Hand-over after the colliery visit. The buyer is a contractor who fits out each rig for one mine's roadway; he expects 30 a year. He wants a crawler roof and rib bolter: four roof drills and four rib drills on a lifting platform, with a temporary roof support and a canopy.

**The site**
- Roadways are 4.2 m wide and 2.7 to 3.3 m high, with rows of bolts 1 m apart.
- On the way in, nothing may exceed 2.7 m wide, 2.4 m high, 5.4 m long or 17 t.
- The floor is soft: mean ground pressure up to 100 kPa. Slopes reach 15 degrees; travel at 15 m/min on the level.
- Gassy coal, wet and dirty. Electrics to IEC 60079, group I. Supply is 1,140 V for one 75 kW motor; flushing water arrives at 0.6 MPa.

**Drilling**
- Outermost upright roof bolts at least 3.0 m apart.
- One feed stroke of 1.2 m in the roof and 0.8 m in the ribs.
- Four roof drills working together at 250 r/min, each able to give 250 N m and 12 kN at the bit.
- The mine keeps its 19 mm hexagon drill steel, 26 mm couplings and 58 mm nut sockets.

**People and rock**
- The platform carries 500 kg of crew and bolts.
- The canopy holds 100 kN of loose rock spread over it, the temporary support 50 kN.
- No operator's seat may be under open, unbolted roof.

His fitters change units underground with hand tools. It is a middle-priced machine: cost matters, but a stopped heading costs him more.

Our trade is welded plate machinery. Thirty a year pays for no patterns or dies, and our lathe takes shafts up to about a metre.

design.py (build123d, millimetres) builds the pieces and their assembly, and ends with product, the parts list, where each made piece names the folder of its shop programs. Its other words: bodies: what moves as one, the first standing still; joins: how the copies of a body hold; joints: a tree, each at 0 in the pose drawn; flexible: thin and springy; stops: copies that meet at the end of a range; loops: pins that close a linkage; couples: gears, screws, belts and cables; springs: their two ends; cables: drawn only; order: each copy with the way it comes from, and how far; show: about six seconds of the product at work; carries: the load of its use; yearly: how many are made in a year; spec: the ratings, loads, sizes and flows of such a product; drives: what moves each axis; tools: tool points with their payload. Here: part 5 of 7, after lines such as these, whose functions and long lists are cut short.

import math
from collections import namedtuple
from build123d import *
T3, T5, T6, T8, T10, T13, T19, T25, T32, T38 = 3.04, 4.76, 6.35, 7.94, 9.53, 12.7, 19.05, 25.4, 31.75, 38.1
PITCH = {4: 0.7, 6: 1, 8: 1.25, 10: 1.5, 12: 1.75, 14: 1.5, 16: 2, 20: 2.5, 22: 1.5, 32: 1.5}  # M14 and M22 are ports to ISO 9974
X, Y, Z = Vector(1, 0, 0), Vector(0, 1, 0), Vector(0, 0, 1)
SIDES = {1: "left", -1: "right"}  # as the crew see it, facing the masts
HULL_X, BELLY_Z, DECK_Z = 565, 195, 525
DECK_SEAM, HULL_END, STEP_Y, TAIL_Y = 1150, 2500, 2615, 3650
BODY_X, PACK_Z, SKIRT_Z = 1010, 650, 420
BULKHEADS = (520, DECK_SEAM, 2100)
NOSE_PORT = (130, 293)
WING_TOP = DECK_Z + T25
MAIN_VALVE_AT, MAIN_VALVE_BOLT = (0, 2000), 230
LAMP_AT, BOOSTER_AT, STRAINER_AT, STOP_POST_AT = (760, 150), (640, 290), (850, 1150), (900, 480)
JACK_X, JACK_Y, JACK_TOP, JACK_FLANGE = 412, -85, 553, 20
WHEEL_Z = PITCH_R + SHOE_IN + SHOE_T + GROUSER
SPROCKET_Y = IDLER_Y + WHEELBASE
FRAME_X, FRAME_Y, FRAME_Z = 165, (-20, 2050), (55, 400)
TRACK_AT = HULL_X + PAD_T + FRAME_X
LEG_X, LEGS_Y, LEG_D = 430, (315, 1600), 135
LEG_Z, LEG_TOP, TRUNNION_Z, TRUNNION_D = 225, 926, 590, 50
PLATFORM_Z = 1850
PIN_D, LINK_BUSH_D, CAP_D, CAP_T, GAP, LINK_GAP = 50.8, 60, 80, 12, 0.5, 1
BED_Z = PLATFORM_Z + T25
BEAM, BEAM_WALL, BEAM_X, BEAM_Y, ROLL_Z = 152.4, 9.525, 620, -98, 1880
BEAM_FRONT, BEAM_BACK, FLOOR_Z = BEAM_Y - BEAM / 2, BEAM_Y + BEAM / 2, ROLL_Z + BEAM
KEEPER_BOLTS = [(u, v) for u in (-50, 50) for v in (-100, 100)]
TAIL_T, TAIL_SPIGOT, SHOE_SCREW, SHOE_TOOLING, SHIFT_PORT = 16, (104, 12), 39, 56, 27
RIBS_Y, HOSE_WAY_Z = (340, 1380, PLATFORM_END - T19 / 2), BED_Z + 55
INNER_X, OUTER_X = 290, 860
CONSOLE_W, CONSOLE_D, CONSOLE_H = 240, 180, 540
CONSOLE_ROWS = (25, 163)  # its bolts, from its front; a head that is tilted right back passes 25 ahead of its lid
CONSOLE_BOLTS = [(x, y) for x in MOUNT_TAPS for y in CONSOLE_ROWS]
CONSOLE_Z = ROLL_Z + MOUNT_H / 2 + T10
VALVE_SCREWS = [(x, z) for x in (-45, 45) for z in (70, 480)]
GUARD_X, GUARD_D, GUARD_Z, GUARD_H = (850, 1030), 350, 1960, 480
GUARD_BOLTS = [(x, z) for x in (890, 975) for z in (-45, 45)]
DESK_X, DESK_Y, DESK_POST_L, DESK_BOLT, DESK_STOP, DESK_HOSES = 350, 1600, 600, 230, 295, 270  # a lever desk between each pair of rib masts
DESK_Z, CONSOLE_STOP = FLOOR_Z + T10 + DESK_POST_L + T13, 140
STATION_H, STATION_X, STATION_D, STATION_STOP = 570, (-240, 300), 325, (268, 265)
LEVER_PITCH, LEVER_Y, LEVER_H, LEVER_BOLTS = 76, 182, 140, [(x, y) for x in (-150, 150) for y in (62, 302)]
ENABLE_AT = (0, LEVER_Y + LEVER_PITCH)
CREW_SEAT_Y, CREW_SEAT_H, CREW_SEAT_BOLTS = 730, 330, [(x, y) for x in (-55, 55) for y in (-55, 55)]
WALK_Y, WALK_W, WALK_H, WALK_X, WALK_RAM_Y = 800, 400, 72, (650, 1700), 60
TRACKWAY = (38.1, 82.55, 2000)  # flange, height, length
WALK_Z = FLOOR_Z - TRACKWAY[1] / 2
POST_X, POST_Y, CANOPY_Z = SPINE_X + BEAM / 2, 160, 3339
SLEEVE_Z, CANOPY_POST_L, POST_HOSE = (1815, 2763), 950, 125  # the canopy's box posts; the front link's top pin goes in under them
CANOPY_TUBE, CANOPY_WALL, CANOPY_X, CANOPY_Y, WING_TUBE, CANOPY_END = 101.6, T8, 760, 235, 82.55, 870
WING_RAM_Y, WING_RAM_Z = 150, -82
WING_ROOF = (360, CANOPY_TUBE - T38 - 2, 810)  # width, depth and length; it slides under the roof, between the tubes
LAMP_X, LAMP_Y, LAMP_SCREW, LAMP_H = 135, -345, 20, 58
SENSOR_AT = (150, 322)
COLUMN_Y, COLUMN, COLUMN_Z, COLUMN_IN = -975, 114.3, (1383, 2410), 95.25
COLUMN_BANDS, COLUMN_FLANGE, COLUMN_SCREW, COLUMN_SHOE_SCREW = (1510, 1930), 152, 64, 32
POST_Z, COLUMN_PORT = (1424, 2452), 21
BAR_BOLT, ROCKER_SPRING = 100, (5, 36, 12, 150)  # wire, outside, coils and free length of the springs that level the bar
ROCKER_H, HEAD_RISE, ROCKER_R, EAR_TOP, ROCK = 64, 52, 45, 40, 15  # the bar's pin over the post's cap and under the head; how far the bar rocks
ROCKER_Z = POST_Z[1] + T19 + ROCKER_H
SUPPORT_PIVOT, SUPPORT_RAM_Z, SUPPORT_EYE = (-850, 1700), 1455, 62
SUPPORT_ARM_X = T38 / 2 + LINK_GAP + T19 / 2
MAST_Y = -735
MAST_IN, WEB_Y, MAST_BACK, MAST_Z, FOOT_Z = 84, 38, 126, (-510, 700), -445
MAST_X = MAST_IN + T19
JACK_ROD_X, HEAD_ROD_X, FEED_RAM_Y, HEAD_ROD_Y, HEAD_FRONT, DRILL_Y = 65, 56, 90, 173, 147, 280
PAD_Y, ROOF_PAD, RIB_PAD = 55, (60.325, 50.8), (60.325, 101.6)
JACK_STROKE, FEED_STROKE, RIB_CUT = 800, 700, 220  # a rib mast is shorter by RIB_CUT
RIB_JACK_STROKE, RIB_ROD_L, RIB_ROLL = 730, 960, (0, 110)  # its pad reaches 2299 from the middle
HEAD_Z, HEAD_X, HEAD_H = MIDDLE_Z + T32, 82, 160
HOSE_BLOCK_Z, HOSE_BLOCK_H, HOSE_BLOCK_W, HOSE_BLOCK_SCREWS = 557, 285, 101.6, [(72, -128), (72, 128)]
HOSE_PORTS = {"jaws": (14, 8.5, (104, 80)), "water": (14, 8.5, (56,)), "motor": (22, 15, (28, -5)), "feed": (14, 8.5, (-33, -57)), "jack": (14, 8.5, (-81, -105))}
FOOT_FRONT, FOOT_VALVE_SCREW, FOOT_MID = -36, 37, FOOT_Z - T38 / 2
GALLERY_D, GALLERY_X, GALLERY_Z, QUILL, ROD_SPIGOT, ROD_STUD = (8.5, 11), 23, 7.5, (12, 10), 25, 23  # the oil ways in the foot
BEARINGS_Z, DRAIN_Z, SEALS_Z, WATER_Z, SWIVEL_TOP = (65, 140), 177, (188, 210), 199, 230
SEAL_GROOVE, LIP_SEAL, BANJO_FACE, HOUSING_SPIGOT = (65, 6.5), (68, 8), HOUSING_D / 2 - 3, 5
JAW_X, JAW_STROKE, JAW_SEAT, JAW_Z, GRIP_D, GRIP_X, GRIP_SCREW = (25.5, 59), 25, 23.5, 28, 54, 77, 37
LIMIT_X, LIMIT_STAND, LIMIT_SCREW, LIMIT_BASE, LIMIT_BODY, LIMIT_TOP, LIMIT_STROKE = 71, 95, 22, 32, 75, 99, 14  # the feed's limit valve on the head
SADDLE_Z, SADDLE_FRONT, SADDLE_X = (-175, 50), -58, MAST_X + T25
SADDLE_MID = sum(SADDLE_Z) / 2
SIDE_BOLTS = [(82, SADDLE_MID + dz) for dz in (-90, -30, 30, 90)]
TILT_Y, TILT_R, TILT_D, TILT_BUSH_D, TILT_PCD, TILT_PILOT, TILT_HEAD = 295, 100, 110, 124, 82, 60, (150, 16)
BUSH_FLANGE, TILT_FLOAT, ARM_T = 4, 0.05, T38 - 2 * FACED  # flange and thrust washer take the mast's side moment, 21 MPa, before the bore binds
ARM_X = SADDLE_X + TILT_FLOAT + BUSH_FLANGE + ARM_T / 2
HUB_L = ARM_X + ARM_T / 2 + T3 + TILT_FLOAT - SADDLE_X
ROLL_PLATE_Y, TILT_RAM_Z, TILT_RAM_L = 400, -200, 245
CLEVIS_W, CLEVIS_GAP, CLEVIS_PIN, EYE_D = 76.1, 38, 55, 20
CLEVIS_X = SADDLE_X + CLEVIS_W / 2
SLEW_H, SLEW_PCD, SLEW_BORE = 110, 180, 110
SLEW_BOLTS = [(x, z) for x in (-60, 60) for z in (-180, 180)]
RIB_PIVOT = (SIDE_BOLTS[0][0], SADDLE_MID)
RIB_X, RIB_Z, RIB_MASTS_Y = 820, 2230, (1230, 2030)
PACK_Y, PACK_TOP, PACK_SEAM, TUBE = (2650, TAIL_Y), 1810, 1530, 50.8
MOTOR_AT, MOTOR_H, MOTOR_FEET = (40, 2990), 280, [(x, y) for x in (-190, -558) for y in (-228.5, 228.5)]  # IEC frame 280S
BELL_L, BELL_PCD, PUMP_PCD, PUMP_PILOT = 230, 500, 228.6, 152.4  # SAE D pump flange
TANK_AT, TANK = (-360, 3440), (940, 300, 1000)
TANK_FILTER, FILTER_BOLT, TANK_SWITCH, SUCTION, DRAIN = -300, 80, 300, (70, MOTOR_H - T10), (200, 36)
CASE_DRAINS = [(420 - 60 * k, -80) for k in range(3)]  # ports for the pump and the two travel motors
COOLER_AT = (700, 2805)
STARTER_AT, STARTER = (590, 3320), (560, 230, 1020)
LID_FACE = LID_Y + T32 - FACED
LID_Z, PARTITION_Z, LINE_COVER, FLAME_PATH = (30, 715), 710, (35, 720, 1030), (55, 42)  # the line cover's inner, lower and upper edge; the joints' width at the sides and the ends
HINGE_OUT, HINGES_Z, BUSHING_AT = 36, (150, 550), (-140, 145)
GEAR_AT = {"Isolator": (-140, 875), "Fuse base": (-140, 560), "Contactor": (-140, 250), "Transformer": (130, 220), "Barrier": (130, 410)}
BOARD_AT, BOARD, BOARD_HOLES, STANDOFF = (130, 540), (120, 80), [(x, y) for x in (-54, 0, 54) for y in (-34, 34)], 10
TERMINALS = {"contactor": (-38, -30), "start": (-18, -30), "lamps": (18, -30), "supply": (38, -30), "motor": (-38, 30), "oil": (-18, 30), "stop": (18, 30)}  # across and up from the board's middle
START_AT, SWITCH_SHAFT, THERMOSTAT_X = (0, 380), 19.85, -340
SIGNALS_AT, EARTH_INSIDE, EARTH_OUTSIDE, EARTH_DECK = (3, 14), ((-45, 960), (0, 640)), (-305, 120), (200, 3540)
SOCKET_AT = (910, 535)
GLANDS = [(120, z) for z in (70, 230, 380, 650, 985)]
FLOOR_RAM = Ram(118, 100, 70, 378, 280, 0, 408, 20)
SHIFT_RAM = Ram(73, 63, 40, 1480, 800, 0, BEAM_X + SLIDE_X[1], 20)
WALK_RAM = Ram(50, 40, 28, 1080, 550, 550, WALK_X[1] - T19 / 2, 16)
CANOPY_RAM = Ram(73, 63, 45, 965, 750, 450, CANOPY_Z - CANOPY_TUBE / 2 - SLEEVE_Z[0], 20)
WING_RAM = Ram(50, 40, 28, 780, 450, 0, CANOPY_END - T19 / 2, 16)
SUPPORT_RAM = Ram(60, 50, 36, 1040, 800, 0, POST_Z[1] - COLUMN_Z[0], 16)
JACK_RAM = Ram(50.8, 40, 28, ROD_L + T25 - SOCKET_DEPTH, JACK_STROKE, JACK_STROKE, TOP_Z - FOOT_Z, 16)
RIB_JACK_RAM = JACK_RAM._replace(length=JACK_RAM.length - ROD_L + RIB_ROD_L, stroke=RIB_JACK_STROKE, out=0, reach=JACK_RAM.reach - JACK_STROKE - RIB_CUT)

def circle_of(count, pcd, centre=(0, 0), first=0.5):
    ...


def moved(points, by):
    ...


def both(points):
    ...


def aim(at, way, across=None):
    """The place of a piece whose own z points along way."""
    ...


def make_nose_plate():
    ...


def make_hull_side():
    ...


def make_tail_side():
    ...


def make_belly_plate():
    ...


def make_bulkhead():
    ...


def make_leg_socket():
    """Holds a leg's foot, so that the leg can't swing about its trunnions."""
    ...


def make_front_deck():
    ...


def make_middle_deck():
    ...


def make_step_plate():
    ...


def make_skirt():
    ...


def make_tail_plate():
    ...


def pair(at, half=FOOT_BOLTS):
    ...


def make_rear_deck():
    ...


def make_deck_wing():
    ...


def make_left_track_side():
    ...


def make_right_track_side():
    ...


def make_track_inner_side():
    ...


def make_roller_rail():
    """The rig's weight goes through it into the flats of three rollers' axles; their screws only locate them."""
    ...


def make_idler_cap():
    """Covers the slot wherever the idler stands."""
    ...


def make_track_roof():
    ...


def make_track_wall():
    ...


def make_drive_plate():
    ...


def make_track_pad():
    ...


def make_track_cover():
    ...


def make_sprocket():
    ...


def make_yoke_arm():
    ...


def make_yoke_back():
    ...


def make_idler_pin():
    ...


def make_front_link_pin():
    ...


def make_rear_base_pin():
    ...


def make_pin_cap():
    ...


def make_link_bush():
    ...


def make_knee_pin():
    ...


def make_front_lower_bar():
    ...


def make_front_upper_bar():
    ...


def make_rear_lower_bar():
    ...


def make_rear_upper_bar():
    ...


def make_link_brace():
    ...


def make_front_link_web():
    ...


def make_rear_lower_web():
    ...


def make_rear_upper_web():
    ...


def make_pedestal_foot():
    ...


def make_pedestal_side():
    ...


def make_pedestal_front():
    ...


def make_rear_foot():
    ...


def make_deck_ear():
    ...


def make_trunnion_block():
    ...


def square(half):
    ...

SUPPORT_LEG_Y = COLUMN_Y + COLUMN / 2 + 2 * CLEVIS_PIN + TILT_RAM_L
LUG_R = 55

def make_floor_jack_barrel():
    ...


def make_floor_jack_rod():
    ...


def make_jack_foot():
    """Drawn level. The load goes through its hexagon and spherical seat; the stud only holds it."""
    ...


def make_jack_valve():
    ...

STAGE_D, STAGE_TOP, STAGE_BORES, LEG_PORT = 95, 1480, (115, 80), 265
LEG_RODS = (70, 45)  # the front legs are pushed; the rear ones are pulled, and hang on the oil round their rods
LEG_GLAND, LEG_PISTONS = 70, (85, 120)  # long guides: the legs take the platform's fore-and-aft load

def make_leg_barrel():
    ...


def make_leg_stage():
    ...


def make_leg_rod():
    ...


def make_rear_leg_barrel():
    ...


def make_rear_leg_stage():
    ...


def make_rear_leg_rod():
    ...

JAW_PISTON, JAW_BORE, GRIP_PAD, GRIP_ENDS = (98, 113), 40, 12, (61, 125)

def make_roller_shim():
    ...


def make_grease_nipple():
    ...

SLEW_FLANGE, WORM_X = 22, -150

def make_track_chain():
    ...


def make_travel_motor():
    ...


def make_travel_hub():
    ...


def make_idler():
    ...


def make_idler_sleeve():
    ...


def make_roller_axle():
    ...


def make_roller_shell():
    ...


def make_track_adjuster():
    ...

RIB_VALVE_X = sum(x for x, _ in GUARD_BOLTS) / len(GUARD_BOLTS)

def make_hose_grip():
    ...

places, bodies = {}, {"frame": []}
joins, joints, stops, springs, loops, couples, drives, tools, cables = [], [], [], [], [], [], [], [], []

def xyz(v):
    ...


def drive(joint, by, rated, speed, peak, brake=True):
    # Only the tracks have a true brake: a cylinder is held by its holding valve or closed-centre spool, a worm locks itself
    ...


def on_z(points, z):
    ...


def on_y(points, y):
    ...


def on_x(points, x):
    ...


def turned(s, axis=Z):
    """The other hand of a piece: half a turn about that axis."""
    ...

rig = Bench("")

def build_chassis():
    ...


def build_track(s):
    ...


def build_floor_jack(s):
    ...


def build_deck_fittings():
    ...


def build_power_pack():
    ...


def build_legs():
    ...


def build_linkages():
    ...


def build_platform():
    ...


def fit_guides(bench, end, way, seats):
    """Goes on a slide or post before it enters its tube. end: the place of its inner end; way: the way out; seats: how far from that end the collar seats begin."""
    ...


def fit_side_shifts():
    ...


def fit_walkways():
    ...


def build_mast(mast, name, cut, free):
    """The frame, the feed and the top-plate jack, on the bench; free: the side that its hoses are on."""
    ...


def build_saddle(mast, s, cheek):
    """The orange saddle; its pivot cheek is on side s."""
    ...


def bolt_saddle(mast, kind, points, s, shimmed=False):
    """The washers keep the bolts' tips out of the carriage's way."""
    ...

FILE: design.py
def fit_foot_valve(mast):
    mast.put("Foot valve", (0, FOOT_FRONT, FOOT_MID), -Y)
    mast.screws("Cap screw M8x45", [(x, FOOT_FRONT - 32, FOOT_MID) for x in (-FOOT_VALVE_SCREW, FOOT_VALVE_SCREW)], -Y)


masts = {}


def build_roof_mast(number, x, s, carrier, roll):
    name = f"mast {number}"
    mast = masts[name] = rig.aside(name, Pos(x, MAST_Y, ROLL_Z), f"{name} tilt")
    build_mast(mast, name, 0, -s)
    mast.fit(build_saddle(mast, s, "Long cheek"), -Y, 480)
    for e in (-s, s):
        bolt_saddle(mast, "Hex bolt M16x45", SIDE_BOLTS, e, shimmed=e != s)
    fit_foot_valve(mast)
    arm = mast.aside("arm", body=f"{name} roll")
    plate = arm.put("Roll plate", Pos(0, ROLL_PLATE_Y + T25 / 2, 0) * turned(s))
    eye = arm.put("Tilt arm", (s * ARM_X, 0, 0), -Y, weld=[plate])
    arm.put("Clevis", Pos(s * CLEVIS_X, ROLL_PLATE_Y, TILT_RAM_Z) * Rot(0, 0, 180), -Y, weld=[plate])
    arm.put("Tilt bush", aim((s * (SADDLE_X + TILT_FLOAT), TILT_Y, 0), s * X), -s * X, 50, press=[eye])
    arm.nipple((s * ARM_X, TILT_Y - TILT_R, 0), -Y)
    slew_y = ROLL_PLATE_Y + T25 + SLEW_H
    by = arm.unit({"Left slew housing" if x == OUTER_X else "Slew housing": carrier, "Slew ring": arm.body}, (0, slew_y, 0), Y, 60)  # an outer mast has its worm outboard
    arm.screws("Hex bolt M16x45", on_y(circle_of(8, SLEW_PCD), ROLL_PLATE_Y), -Y)
    mast.fit(arm, Y, 230)
    mast.put("Thrust washer", aim((s * (ARM_X + ARM_T / 2), TILT_Y, 0), s * X), s * X, 20, arm.body)
    mast.put("Tilt hub", aim((s * SADDLE_X, TILT_Y, 0), s * X), s * X, 60)
    mast.screws("Cap screw M12x80", on_x(circle_of(8, TILT_PCD, (TILT_Y, 0)), s * (SADDLE_X + HUB_L + TILT_HEAD[1])), s * X)
    tilt_by = mast.tilt_ram(mast.body, arm.body, mast.body, (s * CLEVIS_X, ROLL_PLATE_Y - CLEVIS_PIN, TILT_RAM_Z), s)
    rig.fit(mast, -Y, 700)
    for e in SIDES:
        row = [p for p in SLEW_BOLTS if e * p[1] > 0]
        rig.screws("Hex bolt M16x45", on_y(moved(row, (x, ROLL_Z)), BEAM_FRONT), Y, carrier, then=[Y * 150, Z * 800] if e > 0 and carrier == "platform lift" else [Z * (e * 200)])
    mast.joint(arm.body, "hinge", carrier, (0, slew_y, 0), Y * math.copysign(1, x), roll)
    if carrier != "platform lift":
        joints[-1]["after"] = {carrier: SHIFT_RAM.stroke}
    mast.joint(mast.body, "hinge", arm.body, (0, TILT_Y, 0), X, (-10, 10))
    if carrier == "platform lift":
        joints[-1]["after"] = {"canopy lift": CANOPY_RAM.stroke - CANOPY_RAM.out}
    drive(arm.body, by, 4500, 12, peak=6000)
    drive(mast.body, tilt_by, 4000, 5, peak=5300)  # pulling, at 16 and 21 MPa


def build_rib_mast(number, s, y):
    name = f"mast {number}"
    frame = Pos(s * RIB_X, y, RIB_Z) * Rot(0, 0, 90 * s) * Pos(0, -RIB_PIVOT[0], -RIB_PIVOT[1])
    mast = masts[name] = rig.aside(name, frame, f"{name} roll")
    build_mast(mast, name, RIB_CUT, -s)
    saddle = build_saddle(mast, s, "Rib cheek")
    by = saddle.unit({"Slew housing": mast.body, "Slew ring": "platform lift"}, Pos(s * SADDLE_X, *RIB_PIVOT) * Rot(0, 0, 90 * s), s * X, 60)
    saddle.screws("Hex bolt M16x45", on_x(moved(SLEW_BOLTS, RIB_PIVOT), s * MAST_X), -s * X)
    mast.fit(saddle, -Z, 680)
    bolt_saddle(mast, "Hex bolt M16x45", SIDE_BOLTS, -s, shimmed=True)
    bolt_saddle(mast, "Cap screw M16x45", SIDE_BOLTS[1:3], s)
    fit_foot_valve(mast)
    rig.fit(mast, s * X, 500)
    rig.screws("Hex bolt M16x60", on_y(circle_of(8, SLEW_PCD, (s * RIB_X, RIB_Z)), y + SADDLE_X + SLEW_H + T38), Y, "platform lift")
    rig.joint(mast.body, "hinge", "platform lift", (s * RIB_X, y, RIB_Z), s * Y, RIB_ROLL)
    drive(mast.body, by[::-1], 4500, 12, peak=6000)


def build_roof_support():
    column, top = rig.aside("support column", body="support tilt"), "platform lift"
    tube = column.put("Column tube", (0, COLUMN_Y, 0))
    for z in COLUMN_BANDS:
        column.put("Column band", (0, COLUMN_Y, z), Z, COLUMN_Z[1] - z + 10, weld=[tube])
    column.put("Column base", (0, COLUMN_Y, COLUMN_Z[0] - T13), -Z, weld=[tube])
    column.put("Column flange", (0, COLUMN_Y, COLUMN_Z[1]), weld=[tube])
    lug = column.put("Column lug", way=Y, weld=[tube])
    column.put("Clevis", (0, COLUMN_Y + COLUMN / 2, SUPPORT_RAM_Z), Y, weld=[tube])
    column.put("Link bush", aim((0, *SUPPORT_PIVOT), X, -Z), X, 45, press=[lug])
    column.nipple((0, SUPPORT_PIVOT[0] + LUG_R, SUPPORT_PIVOT[1]), Y)
    by = column.unit({"Support barrel": column.body, "Support rod": "support lift"}, (0, COLUMN_Y, COLUMN_Z[0]), Z, 1100)
    column.screws("Cap screw M16x35", [(0, COLUMN_Y, COLUMN_Z[0] - T13)], -Z)
    post = column.aside("post", Pos(0, COLUMN_Y, 0), "support lift")
    inner = post.put("Support post")
    post.put("Post tail", (0, 0, POST_Z[0] - T10), -Z, weld=[inner])
    cap = post.put("Post cap", (0, 0, POST_Z[1]), weld=[inner])
    ears = [post.put("Post ear", (0, s * SUPPORT_ARM_X, ROCKER_Z), weld=[cap]) for s in SIDES]
    post.put("Column collar", (0, 0, COLUMN_Z[1] + T13), -Z, 1050, column.body)
    post.put("Post shoe", (0, 0, POST_Z[0] - T10 - T19), -Z)
    post.screws("Cap screw M8x30", on_z(square(COLUMN_SHOE_SCREW), POST_Z[0] - T10 - T19), -Z)
    column.fit(post, Z, 1200)
    column.screws("Hex bolt M8x30", on_z(moved(square(COLUMN_SCREW), (0, COLUMN_Y)), COLUMN_Z[1] + T13 + T19), Z)
    column.screws("Cap screw M16x45", [(0, COLUMN_Y, POST_Z[1] + T19)], Z, post.body)
    seats = on_z(pair((0, COLUMN_Y), BAR_BOLT), POST_Z[1] + T19)
    column.screws("Cap screw M16x20", seats, Z, post.body)
    coils = [column.put("Rocker spring", seat, Z, 20, post.body) for seat in seats]
    rocker = column.aside("rocker", Pos(0, COLUMN_Y, ROCKER_Z), "support rocker")
    eye = rocker.put("Rocker lug")
    head = rocker.put("Post head", (0, 0, HEAD_RISE), weld=[eye])
    rocker.put("Link bush", aim((0, 0, 0), Y, Z), Y, 45, press=[eye])
    rocker.nipple((ROCKER_R, 0, 0), X)
    rocker.put("Support bar", (0, 0, HEAD_RISE + T19))
    rocker.screws("Cap screw M16x45", on_z(pair((0, 0), BAR_BOLT), HEAD_RISE), -Z)
    column.fit(rocker, Z, 110)
    column.pin("Support pin", (COLUMN_Y, ROCKER_Z), post.body, Y)
    rocker.joint(rocker.body, "hinge", post.body, (0, 0, 0), Y, (-ROCK, ROCK))
    joints[-1]["holds_by"] = [coils[0], head]
    stops.extend({"joint": rocker.body, "at": s * ROCK, "between": [head, ears[0]]} for s in SIDES)
    springs.extend({"copy": coil, "from": [post.body, [x, y, z]], "to": [rocker.body, [x, y, ROCKER_Z + HEAD_RISE]]} for coil, (x, y, z) in zip(coils, seats))
    rig.fit(column, -Y, 150)
    rig.pin("Support pin", SUPPORT_PIVOT, top)
    tilt_by = rig.tilt_ram(column.body, top, column.body, (0, SUPPORT_LEG_Y - CLEVIS_PIN, SUPPORT_RAM_Z), 1)
    rig.joint(column.body, "hinge", top, (0, *SUPPORT_PIVOT), X, (-8, 0))
    stops.append({"joint": column.body, "at": 0, "between": ["Column band-1", "Support arm-1"]})
    rig.ram(post.body, column.body, (0, COLUMN_Y, COLUMN_Z[1]), Z, SUPPORT_RAM, by, 11, 100)  # the force that sets it; its valve yields at 51 kN
    drive(column.body, tilt_by, 4900, 5, peak=6500)  # pulling, at 16 and 21 MPa


def console_of(s):
    return rig.aside(f"{SIDES[s]} console", Pos(s * INNER_X, BEAM_FRONT - T25 / 2 - CONSOLE_ROWS[0], CONSOLE_Z), "platform lift")


def build_console(s):
    """The valves of a side's two roof masts lie in it."""
    console = console_of(s)
    shell = console.put("Console shell", weld=[console.put("Console base", (0, 0, -T10))])
    lid = console.put("Console lid", (0, 0, CONSOLE_H), weld=[shell])
    console.put("Tapped pad", (0, CONSOLE_STOP, CONSOLE_H + T5), weld=[lid])
    console.put("Stop button", (0, CONSOLE_STOP, CONSOLE_H + T5 + T19))
    rig.fit(console)
    rig.screws("Hex bolt M10x25", [console.point(p) for p in on_z(CONSOLE_BOLTS, 0)], Z, console.body)
    rig.put("Valve bank", console.frame, Y, 200, console.body, then=[-s * X * 180, Z * 800])
    rig.screws("Button screw M8x16", [console.point(p) for p in on_y(VALVE_SCREWS, 0)], -Y, console.body)


def station_of(s):
    return rig.aside(f"{SIDES[s]} station", Pos(s * POST_X, POST_Y + BEAM / 2, FLOOR_Z + T10 + STATION_H), "platform lift")


def build_station(s):
    """One operator works a side's two roof masts from here, with 1085 between cushion and roof. The levers have oil only while the other hand holds the enable valve down."""
    station = station_of(s)
    rig.put("Lever unit", station.frame, Z, 260, station.body)
    rig.screws("Hex bolt M10x20", [station.point(p) for p in on_z(LEVER_BOLTS, 8)], Z, station.body)
    rig.put("Enable valve", station.frame * Pos(*ENABLE_AT, 0), Z, 60, station.body)
    rig.put("Stop button", station.frame * Pos(s * STATION_STOP[0], STATION_STOP[1], 0), Z, 20, station.body)
    rig.put("Crew seat", (s * POST_X, CREW_SEAT_Y, FLOOR_Z + T10), body=station.body)
    for e in SIDES:
        row = [p for p in moved(CREW_SEAT_BOLTS, (s * POST_X, CREW_SEAT_Y)) if (p[1] - CREW_SEAT_Y) * e > 0]
        rig.screws("Hex bolt M10x20", on_z(row, FLOOR_Z + T10 + 10), Z, station.body, then=[Z * 100, s * X * 500])


def build_guard(s):
    """The valves of a side's two rib masts lie in it; their levers stand on the desk between those masts."""
    guard = rig.aside(f"{SIDES[s]} guard", Pos(0, 0, GUARD_Z), "platform lift")
    shell = guard.put("Guard shell", aim((s * GUARD_X[1], GUARD_D / 2, 0), s * Z, Y))
    for e in SIDES:
        guard.put("Guard lid", Pos(0, 0, e * (GUARD_H + T6) / 2) * turned(s, Y), e * Z, weld=[shell])
    guard.put("Rib valve bank", (s * RIB_VALVE_X, 0, 0), -s * X, 180)
    rig.fit(guard, s * X, 200)
    rig.screws("Hex bolt M12x40", [(s * x, GUARD_D + T19, GUARD_Z + z) for x, z in GUARD_BOLTS], Y, guard.body)
    rig.put("Pilot valve", Pos(s * DESK_X, DESK_Y, DESK_Z) * Rot(0, 0, 90), body=guard.body)
    rig.screws("Hex bolt M12x25", [(s * DESK_X, DESK_Y + e * DESK_BOLT, DESK_Z + CAP_T) for e in SIDES], Z, guard.body)
    rig.put("Stop button", (s * DESK_X, DESK_Y + DESK_STOP, DESK_Z), body=guard.body)


def build_canopy():
    top, roof_z = "platform lift", CANOPY_TUBE / 2
    rams = [rig.unit({"Canopy barrel": top, "Canopy rod": "canopy lift"}, (s * POST_X, POST_Y, SLEEVE_Z[0]), Z, 1000) for s in SIDES]
    for s in SIDES:
        rig.screws("Hex bolt M20x50", [(s * POST_X, POST_Y, SLEEVE_Z[0] - T19)], -Z, top, then=[-Z * 200, s * X * 700])
    canopy = rig.aside("canopy", Pos(0, POST_Y, CANOPY_Z), "canopy lift")
    roof = canopy.put("Canopy roof", (0, 0, roof_z))
    tubes = [canopy.put("Canopy tube", (0, s * CANOPY_Y, 0), -Z, weld=[roof]) for s in SIDES]
    canopy.put("Canopy anchor", way=-Z, travel=110, weld=[roof, *tubes])
    foot_z = -roof_z - CANOPY_POST_L
    for x, y in both([(POST_X, 0)]):
        beam = canopy.put("Canopy beam", (x, y, -roof_z), -Z, weld=tubes)
        post = canopy.put("Canopy post", (x, y, foot_z), -Z, weld=[beam])
        canopy.put("Slide tail", aim((x, y, foot_z), -Z), -Z, weld=[post])
    for x, y in both([(POST_X, 0)]):
        fit_guides(canopy, (x, y, foot_z), Z, [SLEEVE_Z[1] + T19 - CANOPY_Z - foot_z])
    wing_rams = []
    for s in SIDES:
        wing_rams.append(canopy.unit({"Wing barrel": canopy.body, "Wing rod": f"{SIDES[s]} canopy wing"}, turned(s) * aim((T19 / 2, WING_RAM_Y, WING_RAM_Z), X), -Z, 60))
        canopy.screws("Hex bolt M16x45", [(-s * T19 / 2, s * WING_RAM_Y, WING_RAM_Z)], -s * X)
    for piece, at in [("Lamp", (s * LAMP_X, LAMP_Y)) for s in SIDES] + [("Methane sensor", SENSOR_AT)]:
        canopy.put(piece, Pos(*at, roof_z) * Rot(0, 180, 0), -Z, 130)
        canopy.screws("Button screw M8x20", on_z(pair(at, LAMP_SCREW), roof_z + T10), Z)
    rig.fit(canopy, Z, 1050)
    for s in SIDES:
        rig.screws("Hex bolt M10x20", on_z(moved(KEEPER_BOLTS, (s * POST_X, POST_Y)), SLEEVE_Z[1] + T19 + T38 + T6), Z, top)
    rig.screws("Cap screw M20x65", on_z(both([(POST_X, POST_Y)]), CANOPY_Z - roof_z + T38), Z, canopy.body)
    rig.ram(canopy.body, top, (POST_X, POST_Y, SLEEVE_Z[1]), Z, CANOPY_RAM, rams[0], 7.3, 80, len(rams))  # the force that sets it; its valves yield at 120 kN
    for s, by in zip(SIDES, wing_rams):
        wing = canopy.aside(f"{SIDES[s]} wing", turned(s), f"{SIDES[s]} canopy wing")
        end = wing.put("Wing end", (CANOPY_END, 0, 0))
        for e in SIDES:
            wing.put("Wing tube", (0, e * CANOPY_Y, 0), -X, weld=[end])
        wing.put("Wing roof", aim((CANOPY_END - WING_ROOF[2], 0, roof_z - 1), X, -Y), -X, weld=[end])
        rig.fit(wing, s * X, 870)
        rig.screws("Hex bolt M16x45", [wing.point((CANOPY_END + T19, WING_RAM_Y, WING_RAM_Z))], s * X, wing.body)
        wing.ram(wing.body, canopy.body, (CANOPY_X, 0, 0), X, WING_RAM, by, 8, 100)


# number, place, side of its tilt joint, what carries it, roll; further inward than 6 degrees the inner pair would meet each other
ROOF_MASTS = [(1, -OUTER_X, 1, "right side shift", (-10, 120)), (2, -INNER_X, -1, "platform lift", (-6, 10)), (3, INNER_X, 1, "platform lift", (-6, 10)), (4, OUTER_X, -1, "left side shift", (-10, 120))]
RIB_MASTS = [(5, 1, RIB_MASTS_Y[0]), (6, 1, RIB_MASTS_Y[1]), (7, -1, RIB_MASTS_Y[0]), (8, -1, RIB_MASTS_Y[1])]

build_chassis()
for hand in SIDES:
    build_track(hand)
    build_floor_jack(hand)
build_legs()
build_linkages()
build_deck_fittings()
build_power_pack()
build_platform()
fit_walkways()
fit_side_shifts()
for hand in SIDES:
    build_guard(hand)
    build_console(hand)
    build_station(hand)
for mast_number, mast_x, mast_hand, mast_carrier, mast_roll in ROOF_MASTS:
    build_roof_mast(mast_number, mast_x, mast_hand, mast_carrier, mast_roll)
build_roof_support()
for mast_number, hand, mast_y in RIB_MASTS:
    build_rib_mast(mast_number, hand, mast_y)
build_canopy()


# ================================================================ hoses and cables
def on(bench, body=None):
    """Points of a hose on that body; without a way, it runs on smoothly."""
    return lambda x, y, z, way=None: (body or bench.body, Vector(bench.point((x, y, z))), Vector(bench.way(way)) if way else None)


def hose(d, *through, finish="black rubber"):
    at = [point for _, point, _ in through]
    ways = [way or (at[k + 1] - point).normalized() + (point - at[k - 1]).normalized() for k, (_, point, way) in enumerate(through)]
    cables.append({"d": d, "finish": finish, "through": [[body, xyz(point), xyz(way.normalized())] for (body, point, _), way in zip(through, ways)]})


base, deck = on(rig), on(rig, "platform lift")
VALVE_BACK, RISER_X, RISER_Z = MAIN_VALVE_AT[1] + 75, 170, BED_Z + 42
SUPPLY_D, UNDER_WALK = 63, (BED_Z + FLOOR_Z - TRACKWAY[1]) / 2  # a sleeve round two hoses of 19 bore, a pilot and a water line


def bight(x, y, depth=200):
    """A line to the platform hangs in a free bight behind the linkage, which pays out for the whole lift and folds under the bed."""
    return [on(rig, "first lift")(x, y, 1360, Z), deck(x, y - depth, PLATFORM_Z - 40, -Y)]

def lay_base_hoses():
    pump_x, pump_z, window_y = MOTOR_AT[0] + BELL_L + 272, PACK_Z + MOTOR_H, PACK_Y[0]
    hose(38, base(pump_x, MOTOR_AT[1] - 120, pump_z, (-0.5, -1, 0)), base(235, window_y, 845, (-0.4, -1, -0.2)), base(45, VALVE_BACK, 665, -Y))
    (drain_x, drain_y), *travel_drains = moved(CASE_DRAINS, TANK_AT)
    lid_z = PACK_Z + T10 + TANK[2] + T19
    hose(19, base(pump_x - 150, MOTOR_AT[1], pump_z + 93, Z), base(280, 3200, 1550), base(drain_x + 70, drain_y - 50, 1780, (-7, 5, 0)), base(drain_x, drain_y, lid_z, -Z))  # the pump's case drain
    hose(12, base(0, VALVE_BACK, 620, Y), base(262, window_y, 780, Y), base(400, 2800, 830), base(pump_x - 52, MOTOR_AT[1] - 130, 985, Z), base(pump_x - 52, MOTOR_AT[1] - 45, pump_z + 110, Y))  # the load signal to its regulator
    travel_x = TRACK_AT - FRAME_X + T38 - 165
    for s, (x, y) in zip((1, -1), travel_drains):  # each travel motor's case drains from its top, straight to the tank
        hose(16, base(s * travel_x, SPROCKET_Y, WHEEL_Z + 48, -s * X), base(s * 350, 2400, 370), base(35 + s * 15, 2440, DECK_Z - 10, Z), base(202 + s * 12, window_y, 790, Y), base(340 + s * 12, 2850, 950, Z),
             base(x + 220, 3200, 1550), base(x + 70, y - 50, 1780, (-7, 5, 0)), base(x, y, lid_z, -Z))
    hose(45, base(-45, VALVE_BACK, 665, Y), base(160, window_y, 835, (0.2, 1, 0.6)), base(COOLER_AT[0] - 260, COOLER_AT[1], PACK_Z + 500, X))
    hose(45, base(COOLER_AT[0] + 90, COOLER_AT[1], PACK_Z + 595, Z), base(200, 3080, 1700), base(TANK_AT[0] + TANK_FILTER + 62, TANK_AT[1], 1728, (-1, 0.3, 0)))
    for s in SIDES:
        for k in (0, 1):  # travel, forward and back
            hose(28, base(s * (180 - 36 * k), VALVE_BACK, 640, Y), base(s * (200 - 30 * k), 2320 + 70 * k, DECK_Z - 10, -Z), base(s * travel_x, SPROCKET_Y - 25 + 50 * k, WHEEL_Z, s * X))
        for k, leg_y in enumerate(LEGS_Y):
            x, ahead = s * (105 + 60 * k), [base(s * 105, y, 320, -Y) for y in BULKHEADS[:2][::-1] if y > leg_y]
            hose(22, base(s * (75 + 40 * k), VALVE_BACK, 590, Y), base(s * (80 + 40 * k), 2300, DECK_Z - 45, -Z), base(x, BULKHEADS[-1], 320, -Y), *ahead, base(s * (LEG_X - LEG_D / 2), leg_y, LEG_PORT + 55, s * X))
        port, valve = (s * NOSE_PORT[0], NOSE_PORT[1]), s * JACK_X - 86
        round_barrel = [base(-290, -185, 250), base(-450, -180, 225)] if s < 0 else [base(220, -125, 240)]
        hose(18, base(s * 35, VALVE_BACK, 580, Y), base(s * 35, 2280, DECK_Z - 10, -Z), *[base(s * 50, y, 350, -Y) for y in BULKHEADS[::-1]], base(port[0], 60, port[1], -Y), base(port[0], -36, port[1], -Y),
             *round_barrel, base(valve, JACK_Y - 8, JACK_TOP - 225, Z))
        # pressure, return, pilot and water lines in one sleeve, up to each console
        console = on(console_of(s))
        hose(SUPPLY_D, base(s * 100, MAIN_VALVE_AT[1] + 50, DECK_Z + 192, Y), *bight(s * 120, 2450, 450), deck(s * 130, 1750, PLATFORM_Z + T25 / 2, (0, -1, 0.8)), deck(s * RISER_X, RIBS_Y[1], HOSE_WAY_Z, -Y),
             *[deck(s * RISER_X, WALK_Y + e * WALK_W / 2, UNDER_WALK, -Y) for e in SIDES], deck(s * RISER_X, RIBS_Y[0], HOSE_WAY_Z, -Y), deck(s * 185, 130, FLOOR_Z, (s * 0.3, -1, 1.2)), console(0, 100, 70, (s * 0.6, -1, 0)))
    piston = LEG_TOP - LEG_GLAND - LEG_PISTONS[0]
    for k, (x, y) in enumerate(both([(LEG_X, y) for y in LEGS_Y])[1:], 2):
        s, dy = math.copysign(1, x), (9, -9, 0)[k - 2]
        aft = [base(195 * s, wall, 285, Y) for wall in BULKHEADS if wall < y]
        hose(8, on(rig, "first lift")(LEG_X, LEGS_Y[0] + dy, piston, -Z), base(LEG_X, LEGS_Y[0] + dy, LEG_PORT + 32, -Z), base(LEG_X - 32, LEGS_Y[0] + dy, LEG_PORT, -X), base(LEG_X - 110, LEGS_Y[0] + dy, LEG_PORT, -X), *aft,
             base(x - s * 110, y, LEG_PORT, s * X), base(x - s * 32, y, LEG_PORT, s * X), base(x, y, LEG_PORT + 32, Z), on(rig, f"leg {k} stage")(x, y, piston, Z))
    water = (STRAINER_AT[1], WING_TOP + 110)
    ahead = ([base(STRAINER_AT[0] - 150, *water, -X), base(610, 1270, 680, Y)], [base(BOOSTER_AT[0], BOOSTER_AT[1] + 145, WING_TOP + 115, Y), base(575, 1150, 710, Y)])
    for k, start in enumerate(ahead):  # water from the strainer to the cooler, and from there to the booster
        hose(22, *start, base(640 - 30 * k, 2100, 640 + 30 * k, Y), base(140 + 30 * k, window_y, 740, Y), base(520, COOLER_AT[1] - 35 * k, 800), base(COOLER_AT[0] - 150 + 80 * k, COOLER_AT[1], PACK_Z + 405, Z))
    for z in (590, 640):  # the booster's oil, and its water on the way to the consoles
        hose(19, base(BOOSTER_AT[0] - 35, BOOSTER_AT[1] + 135, z + 50, (-1, 0.6, 0)), base(545, 520, z + 20, Y), base(575, 1720, z, Y), base(200, MAIN_VALVE_AT[1] - 30, z + 30, -X))


def lay_mast_hoses(name, s, cut):
    """Through the hose block on the mast's free side, -s, to its motor, swivel, cylinders and guides. Gives the point where the nine lines leave their sleeve."""
    mast, head, crown = (on(masts[name], body) for body in (None, f"{name} head", f"{name} jack"))
    x, back, z = -s * (MAST_X + T32 / 2), WEB_Y + HOSE_BLOCK_W, HOSE_BLOCK_Z - cut
    mouth = (x - s * 40, -95, z - 190)
    for port, _, levels in HOSE_PORTS.values():
        for dz in levels:
            hose(port - 3, mast(x, WEB_Y, z + dz, -Y), mast(x - s * 20, -45 - dz / 3, z - 45 + dz * 0.8), mast(*mouth, -Z))
    for k, dz in enumerate(HOSE_PORTS["motor"][2][::-1]):
        hose(22, mast(x, back, z + dz, Y), mast(x - s * 25, 255 + 30 * k, z - 220, -Z), head(x - s * 25, 275 + 40 * k, HEAD_Z + 80, -Z), head(-s * 28, DRILL_Y + 36, HEAD_Z - 75 + 28 * k, s * X))
    hose(12, mast(x, back, z + HOSE_PORTS["water"][2][0], Y), mast(x - s * 10, 320, z - 220, -Z), head(x + s * 20, DRILL_Y + 70, HEAD_Z + WATER_Z + 90, -Z), head(-s * 10, DRILL_Y + BANJO_FACE + 10, HEAD_Z + WATER_Z, s * X))
    hose(14, mast(x, back, z + HOSE_PORTS["feed"][2][0], Y), mast(x - s * 58, 205, z - 170, -Z), head(x - s * 58, 245, HEAD_Z + 50, Y), head(x - s * 50, 290, HEAD_Z + 200, Z),
         head(-s * (LIMIT_X + 12), DRILL_Y, HEAD_Z + HEAD_H + LIMIT_STAND + LIMIT_BASE / 2, s * X))  # a twin hose takes the feed's oil through the limit valve, and back to the sleeve
    gather = mast(x - s * 30, back + 55, z - 190, -Z)
    for dz in HOSE_PORTS["feed"][2][1:] + HOSE_PORTS["jack"][2]:
        hose(10, mast(x, back, z + dz, Y), gather)
    hose(24, gather, mast(x - s * 42, 110, SADDLE_Z[1] + 10, -Z), mast(x - s * 42, 40, FOOT_Z + 100, -Z), mast(-s * 45, FOOT_FRONT - 16, FOOT_MID + 25, s * X))
    top = FOOT_Z + (RIB_JACK_RAM if cut else JACK_RAM).reach - JAW_Z
    for k, dz in enumerate(HOSE_PORTS["jaws"][2]):
        out = -s * (190 + 11 * k)
        slack = [mast(out, 230, z - 20, -Z), mast(out - s * 15, 300, z - 270, Y), crown(out - s * 20, 370, z, Z)] if cut else [mast(out + s * 25, 240, z + 260, Z), mast(out, 260, z + 760, Z)]
        hose(10, mast(x, back, z + dz, Y), *slack, crown(-s * GRIP_ENDS[1], DRILL_Y - 10 + 20 * k, top, s * X))
    hose(10, crown(100, DRILL_Y + 27, top, Y), crown(0, DRILL_Y + 80, top, -X), crown(-100, DRILL_Y + 27, top, -Y))
    return mast(*mouth, -Z)


def lay_roof_mast_hoses(number, x, s, carrier):
    name, side = f"mast {number}", int(math.copysign(1, x))
    mast, arm, console = on(masts[name]), on(masts[name], f"{name} roll"), on(console_of(side))
    outer, mouth = carrier != "platform lift", lay_mast_hoses(name, s, 0)
    if number == 4:  # draped across the mast's front
        drop = [mast(60, -125, 190), mast(-110, -130, -40), mast(-165, -60, -330), mast(-230, 120, -540)]
    elif outer:
        drop = [mast(-s * 200, -30, -120), mast(-s * 40, 60, -590), mast(s * 190, 250, -560)]
    else:
        drop = [mast(-s * 185, 0, -250), mast(-s * 195, 140, -530)]
    rise = side * (580 if outer else 85)
    hose(40, mouth, *drop, deck(rise, -380, 1600, Z), deck(rise if outer else side * 70, -300, 2040, Z), console(s * -85, 100, 110, s * X))
    motor, motor_y = on(rig, carrier), BEAM_FRONT - T25 - 45
    if outer:  # tilt and roll, each a twin hose, hang free from the console in loops that pay out for the whole side shift and roll
        hose(14, console(side * 85, 45, 166, side * X), deck(side * 505, -305, 2100, -Z), motor(side * 580, -410, 1270, (side, -1, 0)), arm(s * CLEVIS_X, 245, TILT_RAM_Z - 66, Z))
        hose(14, console(side * 85, 70, 180, side * X), deck(side * 470, -160, 2470, Z), deck(side * 505, -215, 2570, (side, -2, 0)), deck(side * 530, -268, 2460, -Z), motor(side * 600, -268, 1560, (side, 0, -3)),
             motor(side * 850, -255, 1400, side * X), motor(x - side * (WORM_X + 5), motor_y, ROLL_Z - 275, Z))
    else:
        lane, worm = side * 105, x + WORM_X + 5
        hose(14, console(-side * 85, 60, 166, -side * X), deck(lane, -270, 2060, -Z), deck(lane, -290, 1560, -Z), deck(x, -300, 1490, side * X), arm(s * CLEVIS_X, 245, TILT_RAM_Z - 66, Z))
        turn = motor(worm + math.copysign(40, lane - worm), -305, 1510) if abs(lane - worm) > 60 else motor(worm - 10, -298, 1548, Y)
        hose(14, console(-side * 85, 85, 180, -side * X), deck(lane + side * 20, -320, 2060, -Z), deck(lane + side * 20, -350, 1600, -Z), turn, motor(worm, motor_y, ROLL_Z - 275, Z))


def lay_rib_mast_hoses(number, s, y):
    name, lane = f"mast {number}", 760 + 45 * RIB_MASTS_Y.index(y)
    mast, bank = on(masts[name]), s * RIB_VALVE_X
    mouth = lay_mast_hoses(name, s, RIB_CUT)
    along = [deck(s * lane, RIB_MASTS_Y[0], 1690, -Y)] if y > RIB_MASTS_Y[0] else []
    hose(40, mouth, mast(-s * 195, -90, -300), deck(s * lane, y - 300, 1720, -Y), *along, deck(s * (lane - 110), 450, 1780, -Y),
         deck(bank - s * 68, 120 + 120 * RIB_MASTS_Y.index(y), 1830, s * X))
    motor_y = y + SADDLE_X + 45
    hose(14, deck(bank - s * 68, 300, 1810, -s * X), deck(s * (lane - 10), 420, 1720, Y), deck(s * (lane + 90), motor_y - 250, 1580, Y), mast(s * (SADDLE_X + 45), RIB_PIVOT[0] + s * (WORM_X + 5), SADDLE_MID - 275, Z))


def canopy_loop(x):
    """From the top of a console a line hangs in a free loop beside the post, which pays out for the canopy's whole lift."""
    canopy = on(rig, "canopy lift")
    return [deck(x, 45, 2510, -Z), canopy(x, 110, 2370, Y), canopy(x, 175, 2510, Z), canopy(x, 175, 3020, Z)]


def lay_platform_hoses():
    canopy, column = on(rig, "canopy lift"), on(rig, "support tilt")
    for s in SIDES:
        console = on(console_of(s))
        hose(28, console(s * 45, 100, 65, Y), console(s * 80, 250, 40), deck(s * 600, 50, 2085), deck(s * (RIB_VALVE_X - 68), 70, 2070, s * X))  # on to the rib masts' valves
        hose(20, deck(s * (DESK_X - 45), DESK_Y - 30, DESK_Z + 50, -s * X), deck(s * (DESK_HOSES - 40), DESK_Y - 30, DESK_Z - 60, -Z), deck(s * DESK_HOSES, DESK_Y - 30, FLOOR_Z, -Z), deck(s * 228, RIBS_Y[1], RISER_Z, -Y),
             deck(s * 228, RIBS_Y[0], RISER_Z, -Y), deck(s * 228, 100, FLOOR_Z, (0, -0.4, 1)), deck(s * 400, 45, 2190, s * X), deck(s * 640, 55, 2190, s * X), deck(s * (RIB_VALVE_X - 68), 140, 2070, s * X))  # their pilot lines
        for e in SIDES:
            x, y = s * (POST_X + POST_HOSE), POST_Y + e * SHIFT_PORT
            hose(10, console(s * (20 + 6 * e), 100, 60, Y), deck(s * 400, 25 - 7 * e, 2140), deck(s * (POST_X + POST_HOSE - 20), 50 - 7 * e, 2150), deck(x, y, FLOOR_Z, -Z), deck(x, y, SLEEVE_Z[0], -Z),
                 deck(s * (POST_X + POST_HOSE / 2), y, SLEEVE_Z[0] - 90, -s * X), deck(s * POST_X, y, SLEEVE_Z[0] - 35, Z), deck(s * POST_X, y, SLEEVE_Z[0], Z))
        for e in SIDES:  # out and in, to the two ports in the base of a shift cylinder
            y = BEAM_Y + e * SHIFT_PORT
            round_beam = [deck(585 + 8 * e, -195, 2060, -Z), deck(585 + 8 * e, -195, 1740, -Z), deck(635, y - 20, 1665, X), deck(705, y, 1745, Z)] if s > 0 else [deck(-620, y, 2200), deck(-705, y, 2040, -Z)]
            hose(12, console(s * 85, 105 + 8 * e, 166, s * X), *round_beam, deck(s * (BEAM_X + T19), y, ROLL_Z - s * BEAM / 2, -s * X), deck(s * BEAM_X, y, ROLL_Z - s * BEAM / 2, -s * X))
        hose(12, console(-s * 40, 100, 60, Y), deck(s * 120, 130, FLOOR_Z, (0, 1, -1)), deck(s * 120, RIBS_Y[0], RISER_Z, Y), deck(s * 120, WALK_Y + s * WALK_RAM_Y - 120, RISER_Z - 10, Y),
             deck(s * 120, WALK_Y + s * WALK_RAM_Y, WALK_Z - 3 - WALK_RAM.barrel / 2, Z))
        hose(12, console(s * 30, 100, 490, Y), *canopy_loop(s * 320), canopy(s * 320, POST_Y + s * WING_RAM_Y, CANOPY_Z + WING_RAM_Z - WING_RAM.barrel / 2, Z))
        station = on(station_of(s))
        hose(24, station(-s * 111, LEVER_Y - 102, 30, -Y), deck(s * 365, POST_Y + 50, 2636, -Y), console(s * 72, 125, 446, -Y))  # the levers' pilot lines
        hose(10, station(24, ENABLE_AT[1], 25, X), station(42, ENABLE_AT[1], 25, X))
    console = on(console_of(-1))
    for k, s in enumerate(SIDES):
        hose(10, console(85, 65, 110 + 14 * k, X), deck(-60, -400 - 14 * k, 2100, -Z), deck(-62, -640, 1400 + 14 * k, -Y), column(s * COLUMN_PORT - 10, COLUMN_Y + 90, 1295, -Y), column(s * COLUMN_PORT, COLUMN_Y, COLUMN_Z[0] - 35, Z),
             column(s * COLUMN_PORT, COLUMN_Y, COLUMN_Z[0], Z))
    hose(12, console(85, 50, 166, X), deck(-56, -330, 2130, -Z), deck(-58, -480, 1370, -Y), on(rig, "support tilt barrel")(0, SUPPORT_LEG_Y - CLEVIS_PIN - 100, SUPPORT_RAM_Z - 66, Z))


def lay_cables():
    box, canopy = on(rig.aside("starter", Pos(*STARTER_AT, PACK_Z))), on(rig, "canopy lift")
    (low, second, middle, high, supply), out = (z for _, z in GLANDS), STARTER[0] / 2 + 36
    (ix, iz), (fx, fz), (cx, cz), (tx, tz), (bx, bz) = GEAR_AT.values()

    def terminal(name, way=Y):
        (x, z), = moved([TERMINALS[name]], BOARD_AT)
        return box(x, T25 + STANDOFF + 12, z, way)

    def gland(s, z, way):
        return [box(s * x, 120, z, way * s * X) for x in (out - 62, out)[::way]]

    def riser(k):
        return [*bight(200 + 16 * k, 2330), deck(185 + 14 * k, 1780, PLATFORM_Z, (0, -1, 0.8)), *[deck(250 + 16 * k, y, RISER_Z, -Y) for y in RIBS_Y[1::-1]], deck(240 + 14 * k, 130, FLOOR_Z, Z)]

    def console_stop(s, dx, dy, way):
        return on(console_of(s))(dx, CONSOLE_STOP + dy, CONSOLE_H + T5 + T19 + 14, way)

    def to_desk(s, dy):
        return [deck(s * DESK_HOSES, DESK_Y + dy, FLOOR_Z, Z), deck(s * (DESK_HOSES - 10), DESK_Y + dy + 60, DESK_Z - 120, (0, 1, 2)), deck(s * (DESK_X - 22), DESK_Y + DESK_STOP, DESK_Z + 8 + dy / 3, s * X)]

    hose(24, base(SOCKET_AT[0], TAIL_Y + 70, SOCKET_AT[1] + 110, Z), base(1130, 3800, 1000, Z), base(922, TAIL_Y, 1587, (0.15, -1, 0.4)), base(981, 3515, 1633, -Y), *gland(1, supply, -1), box(ix + 28, 145, iz + 84, (-1, 0, -0.4)))
    (line_earth, earth), green = on_y(EARTH_INSIDE, T25 + 20), "#9fbf2a plastic"
    hose(7, box(out - 62, 120, supply - 8, -X), box(50, 100, 965), box(*line_earth, -Y), finish=green)
    hose(7, box(*earth, Y), box(-30, 85, 560, -Z), box(-40, 70, 150, -Z), box(62 - out, 120, low + 8, -X), finish=green)
    hose(7, box(*EARTH_OUTSIDE, T13 + 14, -X), base(EARTH_DECK[0], EARTH_DECK[1] - 6, PACK_Z + 14, Y), finish=green)
    hose(20, box(ix, 145, iz - 84, -Z), box(*BUSHING_AT, PARTITION_Z, -Z), box(fx, 145, fz + 84, -Z))
    hose(20, box(fx, 145, fz - 84, -Z), box(cx, 165, cz + 134, -Z))
    hose(24, box(cx, 165, cz - 134, (-1, 0, -1)), *gland(-1, low, 1), base(190, 3450, 830, Z), base(185, 3440, 1080), base(150, 3270, 1310), base(MOTOR_AT[0] - 200, MOTOR_AT[1] + 60, PACK_Z + MOTOR_H + 340, -X))
    hose(8, box(fx + 28, 145, fz - 84, -Z), box(0, 150, 400), box(tx - 28, 155, tz + 99, -Z))
    hose(7, box(tx + 28, 155, tz + 99, Z), box(bx + 28, 95, bz - 25, -Y))
    hose(7, box(bx + 38, 95, bz + 20, Y), box(bx + 38, 130, bz + 60, Z), terminal("supply", -Y))
    hose(6, terminal("oil"), box(bx - 5, 130, bz + 100, -Z), box(bx - 5, 95, bz + 25, -Y))
    hose(6, terminal("motor"), box(bx - 25, 145, bz + 90, -Z), box(bx - 25, 95, bz + 10, -Y))
    hose(6, terminal("start"), box(60, 170, 440), box(START_AT[0], LID_FACE - 43, START_AT[1], Y))
    hose(6, terminal("contactor"), box(0, 90, 400), box(cx + 50, 100, cz + 60, -X))
    hose(8, box(bx - 50, 70, bz + 25, -X), box(20, 110, 560, Z), box(-60, 100, high - 10), *gland(-1, high, 1), base(190, 3440, 1600, Z), base(TANK_AT[0] + TANK_SWITCH + 25, TANK_AT[1], 1720, -X))
    hose(8, box(bx - 50, 70, bz - 20, -X), box(-20, 110, 430), *gland(-1, middle, 1), base(225, 3340, 1200), base(MOTOR_AT[0] + THERMOSTAT_X + 13, MOTOR_AT[1], PACK_Z + MOTOR_H + 478, -X))
    hose(8, box(bx + 50, 70, bz - 20, X), box(222, 85, 320, -Z), *gland(1, second, 1), base(965, 3330, 750, -Y), base(620, 2700, 740, -X), base(230, PACK_Y[0], 740, -Y),
         base(400, 1900, WING_TOP + 30, -Y), base(530, 1900, WING_TOP + 30, Y), *riser(2), deck(298, -20, 2300, Z), deck(298, -20, 2560, Z), *canopy_loop(298),
         canopy(280, POST_Y + SENSOR_AT[1] - 30, 3200), canopy(SENSOR_AT[0] + 45, POST_Y + SENSOR_AT[1], CANOPY_Z, -X))
    for k, z in enumerate((middle, low)):  # the stop loop, then the lamps
        x = 262 - 16 * k
        ahead = base(STOP_POST_AT[0], STOP_POST_AT[1] + 22, WING_TOP + 192, -Y) if k == 0 else base(LAMP_AT[0], LAMP_AT[1] + 48, WING_TOP + LAMP_H, -Y)
        hose(12, terminal(("stop", "lamps")[k]), box(205, 95 + 15 * k, 450 - 20 * k, -Z), *([box(205, 100, 130, -Z)] if k else []), *gland(1, z, 1), base(960, 3330, 700 + 20 * k, -Y), base(620, 2700, 700 + 20 * k, -X), base(x, PACK_Y[0], 700 + 20 * k, -Y),
             base(600 + 20 * k, 2300, WING_TOP + 8, -Y), base(620 + 20 * k, 1000, WING_TOP + 8, -Y), base(780 + 20 * k, 660, WING_TOP + 20, -Y), ahead)
        rise = [base(590 - 14 * k, 900, WING_TOP + 30, Y), base(560 - 14 * k, 1900, WING_TOP + 30, Y), *riser(k)]
        if k == 0:
            hose(10, base(STOP_POST_AT[0] - 22, STOP_POST_AT[1], WING_TOP + 192, -X), *rise, deck(250, 70, 2500, Z), console_stop(1, 0, 22, -Y))
            hose(10, console_stop(1, -22, 0, -X), deck(170, -70, 2677, -X), deck(130, -45, 2620, -Z), deck(0, -30, FLOOR_Z + 20, -X), deck(-130, -45, 2620, Z), deck(-170, -70, 2677, -X), console_stop(-1, 22, 0, -X))
            hose(10, console_stop(-1, 0, 22, Y), deck(-250, 70, 2500, -Z), deck(-250, 130, FLOOR_Z, -Z), deck(-255, RIBS_Y[0], RISER_Z, Y), deck(-255, RIBS_Y[1], RISER_Z, Y), *to_desk(-1, 10))
            hose(10, *[(body, at, -way) for body, at, way in to_desk(-1, 35)[::-1]], deck(0, DESK_Y + 35, FLOOR_Z - 60, X), *to_desk(1, 35))
            for s in SIDES:  # the loop goes out to a seat's button and back in one cable
                station = on(station_of(s))
                hose(10, console_stop(s, s * 22, 0, s * X), deck(s * 640, 30, 2650), station(s * STATION_STOP[0], 60, 10, Y), station(s * STATION_STOP[0], STATION_STOP[1] - 22, 14, Y))
        else:
            lamp = (POST_Y + LAMP_Y + 48, CANOPY_Z + CANOPY_TUBE / 2 - LAMP_H)
            hose(10, base(LAMP_AT[0] - 20, LAMP_AT[1] + 48, WING_TOP + LAMP_H, Y), base(740, 520, 600), *rise, deck(278, -20, 2300, Z), deck(278, -20, 2560, Z), *canopy_loop(278), canopy(270, 20, 3180), canopy(260, POST_Y - CANOPY_Y - 45, CANOPY_Z - 75, (-0.2, -1, 0.4)), canopy(LAMP_X + 42, lamp[0] - 30, lamp[1], -X))
            hose(10, canopy(LAMP_X - 42, lamp[0] - 30, lamp[1], -X), canopy(0, lamp[0] - 30, lamp[1] - 20), canopy(42 - LAMP_X, lamp[0] - 30, lamp[1], -X))


lay_base_hoses()
lay_platform_hoses()
for mast_number, mast_x, mast_hand, mast_carrier, _ in ROOF_MASTS:
    lay_roof_mast_hoses(mast_number, mast_x, mast_hand, mast_carrier)
for mast_number, hand, mast_y in RIB_MASTS:
    lay_rib_mast_hoses(mast_number, hand, mast_y)
lay_cables()

S355, S235, C45, CRMO, SHAFT, BRONZE = "structural steel S355", "mild steel S235", "steel C45", "alloy steel 42CrMo4", "hardened shaft steel", "phosphor bronze"
STAINLESS, WEAR, S690 = "stainless steel 304", "wear steel 450 HB", "structural steel S690"
ORANGE, WHITE, BLUE, NAVY, GREY, BLACK, RED = "#ee4f1c paint", "#f2f2f0 paint", "#3a84cc paint", "#1c2a5a paint", "#a4a6a8 paint", "#26262a paint", "#c0281e paint"


def made(folder, material, finish):
    return {"folder": folder.lower().replace(" ", "_"), "material": material, "finish": finish}


def thread(d, at, way, depth, male=False):
    return {"male": male, "d": d, "pitch": PITCH[d], "from": xyz(Vector(at)), "to": xyz(Vector(at) + way * depth)}


def stem(d, length):
    return [thread(d, (0, 0, 0), -Z, length, male=True)]


def base_thread(ram):
    return [thread(ram.thread, (0, 0, 0), Z, 2 * ram.thread)]


def rod_thread(ram):
    return [thread(ram.thread, (0, 0, ram.reach), -Z, 2 * ram.thread)]


def rod_stud(ram):
    return [thread(ram.thread, (0, 0, ram.reach + T38), Z, ROD_STUD, male=True)]


def bought(name, finish, kg, threads=()):
    return {"bought": name, "finish": finish, "grams": round(kg * 1000), **({"threads": threads} if threads else {})}


FRONT_LEG, REAR_LEG = (f"two-stage telescopic hydraulic cylinder {STAGE_BORES[0]}/{STAGE_D} and {STAGE_BORES[1]}/{d} x 1000, double-acting, with bottom valve and holding valves on both sides that yield at 25 MPa, trunnion mount"
                       for d in LEG_RODS)
ROOF, RIB = [mast[0] for mast in ROOF_MASTS], [mast[0] for mast in RIB_MASTS]
FLOOR_GAP = JACK_TOP - FLOOR_RAM.reach - 68
ROADWAY, RIB_HOLES = 4200, {5: 75, 6: 105, 7: 75, 8: 105}  # its width, and the roll of each rib mast for an upper and a lower row


def each(joint, value, numbers=(*ROOF, *RIB)):
    return {f"mast {number} {joint}": value for number in numbers}


def full_feed(jack, cut=0):
    """The feed at which the limit valve's plunger meets its jaw cylinder, or the cylinder its end."""
    gap = FOOT_Z + (RIB_JACK_RAM if cut else JACK_RAM).reach + jack - JAW_Z - GRIP_D / 2 - (HEAD_Z + HEAD_H + LIMIT_STAND + LIMIT_TOP)
    return min(math.floor(gap / 2), FEED_STROKE - cut)


def to_rib(roll):
    """How far a rib mast's jack runs out at that roll to set its pad on the rib."""
    sin, cos = math.sin(math.radians(roll)), math.cos(math.radians(roll))
    along = (ROADWAY / 2 - RIB_X - (PAD_Y - RIB_PIVOT[0]) * cos - RIB_PAD[0] / 2 * abs(cos)) / sin
    return round(along + RIB_PIVOT[1] - FOOT_Z - RIB_JACK_RAM.reach - T32 - RIB_PAD[1])


def copies(piece, shape):
    return [at * shape for at in places[piece]]


if __name__ == "__main__":
    assembly = Compound(children=[
        *copies("Belly plate", make_belly_plate()),  # Belly plate
        *copies("Leg socket", make_leg_socket()),  # Leg socket
        *copies("Bulkhead", make_bulkhead()),  # Bulkhead
        *copies("Hull side", make_hull_side()),  # Hull side
        *copies("Nose plate", make_nose_plate()),  # Nose plate
        *copies("Tail side", make_tail_side()),  # Tail side
        *copies("Front deck", make_front_deck()),  # Front deck
        *copies("Middle deck", make_middle_deck()),  # Middle deck
        *copies("Step plate", make_step_plate()),  # Step plate
        *copies("Tail plate", make_tail_plate()),  # Tail plate
        *copies("Skirt", make_skirt()),  # Skirt
        *copies("Rear deck", make_rear_deck()),  # Rear deck
        *copies("Track inner side", make_track_inner_side()),  # Track inner side
        *copies("Roller rail", make_roller_rail()),  # Roller rail
        *copies("Track wall", make_track_wall()),  # Track wall
        *copies("Left track side", make_left_track_side()),  # Left track side
        *copies("Track roof", make_track_roof()),  # Track roof
        *copies("Drive plate", make_drive_plate()),  # Drive plate
        *copies("Track pad", make_track_pad()),  # Track pad
        *copies("Yoke back", make_yoke_back()),  # Yoke back
        *copies("Yoke arm", make_yoke_arm()),  # Yoke arm
        *copies("Track adjuster", make_track_adjuster()),  # Track adjuster
        *copies("Idler", make_idler()),  # Idler
        *copies("Idler sleeve", make_idler_sleeve()),  # Idler sleeve
        *copies("Link bush", make_link_bush()),  # Link bush
        *copies("Idler pin", make_idler_pin()),  # Idler pin
        *copies("Idler cap", make_idler_cap()),  # Idler cap
        *copies("Roller axle", make_roller_axle()),  # Roller axle
        *copies("Roller shell", make_roller_shell()),  # Roller shell
        *copies("Roller shim", make_roller_shim()),  # Roller shim
        *copies("Track cover", make_track_cover()),  # Track cover
        *copies("Travel motor", make_travel_motor()),  # Travel motor
        *copies("Travel hub", make_travel_hub()),  # Travel hub
        *copies("Sprocket", make_sprocket()),  # Sprocket
        *copies("Track chain", make_track_chain()),  # Track chain
        *copies("Floor jack barrel", make_floor_jack_barrel()),  # Floor jack barrel
        *copies("Floor jack rod", make_floor_jack_rod()),  # Floor jack rod
        *copies("Jack foot", make_jack_foot()),  # Jack foot
        *copies("Jack valve", make_jack_valve()),  # Jack valve
        *copies("Hose grip", make_hose_grip()),  # Hose grip
        *copies("Right track side", make_right_track_side()),  # Right track side
        *copies("Leg barrel", make_leg_barrel()),  # Leg barrel
        *copies("Leg stage", make_leg_stage()),  # Leg stage
        *copies("Leg rod", make_leg_rod()),  # Leg rod
        *copies("Rear leg barrel", make_rear_leg_barrel()),  # Rear leg barrel
        *copies("Rear leg stage", make_rear_leg_stage()),  # Rear leg stage
        *copies("Rear leg rod", make_rear_leg_rod()),  # Rear leg rod
        *copies("Trunnion block", make_trunnion_block()),  # Trunnion block
        *copies("Pedestal foot", make_pedestal_foot()),  # Pedestal foot
        *copies("Pedestal side", make_pedestal_side()),  # Pedestal side
        *copies("Pedestal front", make_pedestal_front()),  # Pedestal front
        *copies("Grease nipple", make_grease_nipple()),  # Grease nipple
        *copies("Rear foot", make_rear_foot()),  # Rear foot
        *copies("Deck ear", make_deck_ear()),  # Deck ear
        *copies("Rear lower web", make_rear_lower_web()),  # Rear lower web
        *copies("Rear lower bar", make_rear_lower_bar()),  # Rear lower bar
        *copies("Rear upper web", make_rear_upper_web()),  # Rear upper web
        *copies("Rear upper bar", make_rear_upper_bar()),  # Rear upper bar
        *copies("Rear base pin", make_rear_base_pin()),  # Rear base pin
        *copies("Pin cap", make_pin_cap()),  # Pin cap
        *copies("Knee pin", make_knee_pin()),  # Knee pin
        *copies("Link brace", make_link_brace()),  # Link brace
        *copies("Front lower bar", make_front_lower_bar()),  # Front lower bar
        *copies("Front link web", make_front_link_web()),  # Front link web
        *copies("Front upper bar", make_front_upper_bar()),  # Front upper bar
        *copies("Front link pin", make_front_link_pin()),  # Front link pin
        *copies("Deck wing", make_deck_wing()),  # Deck wing
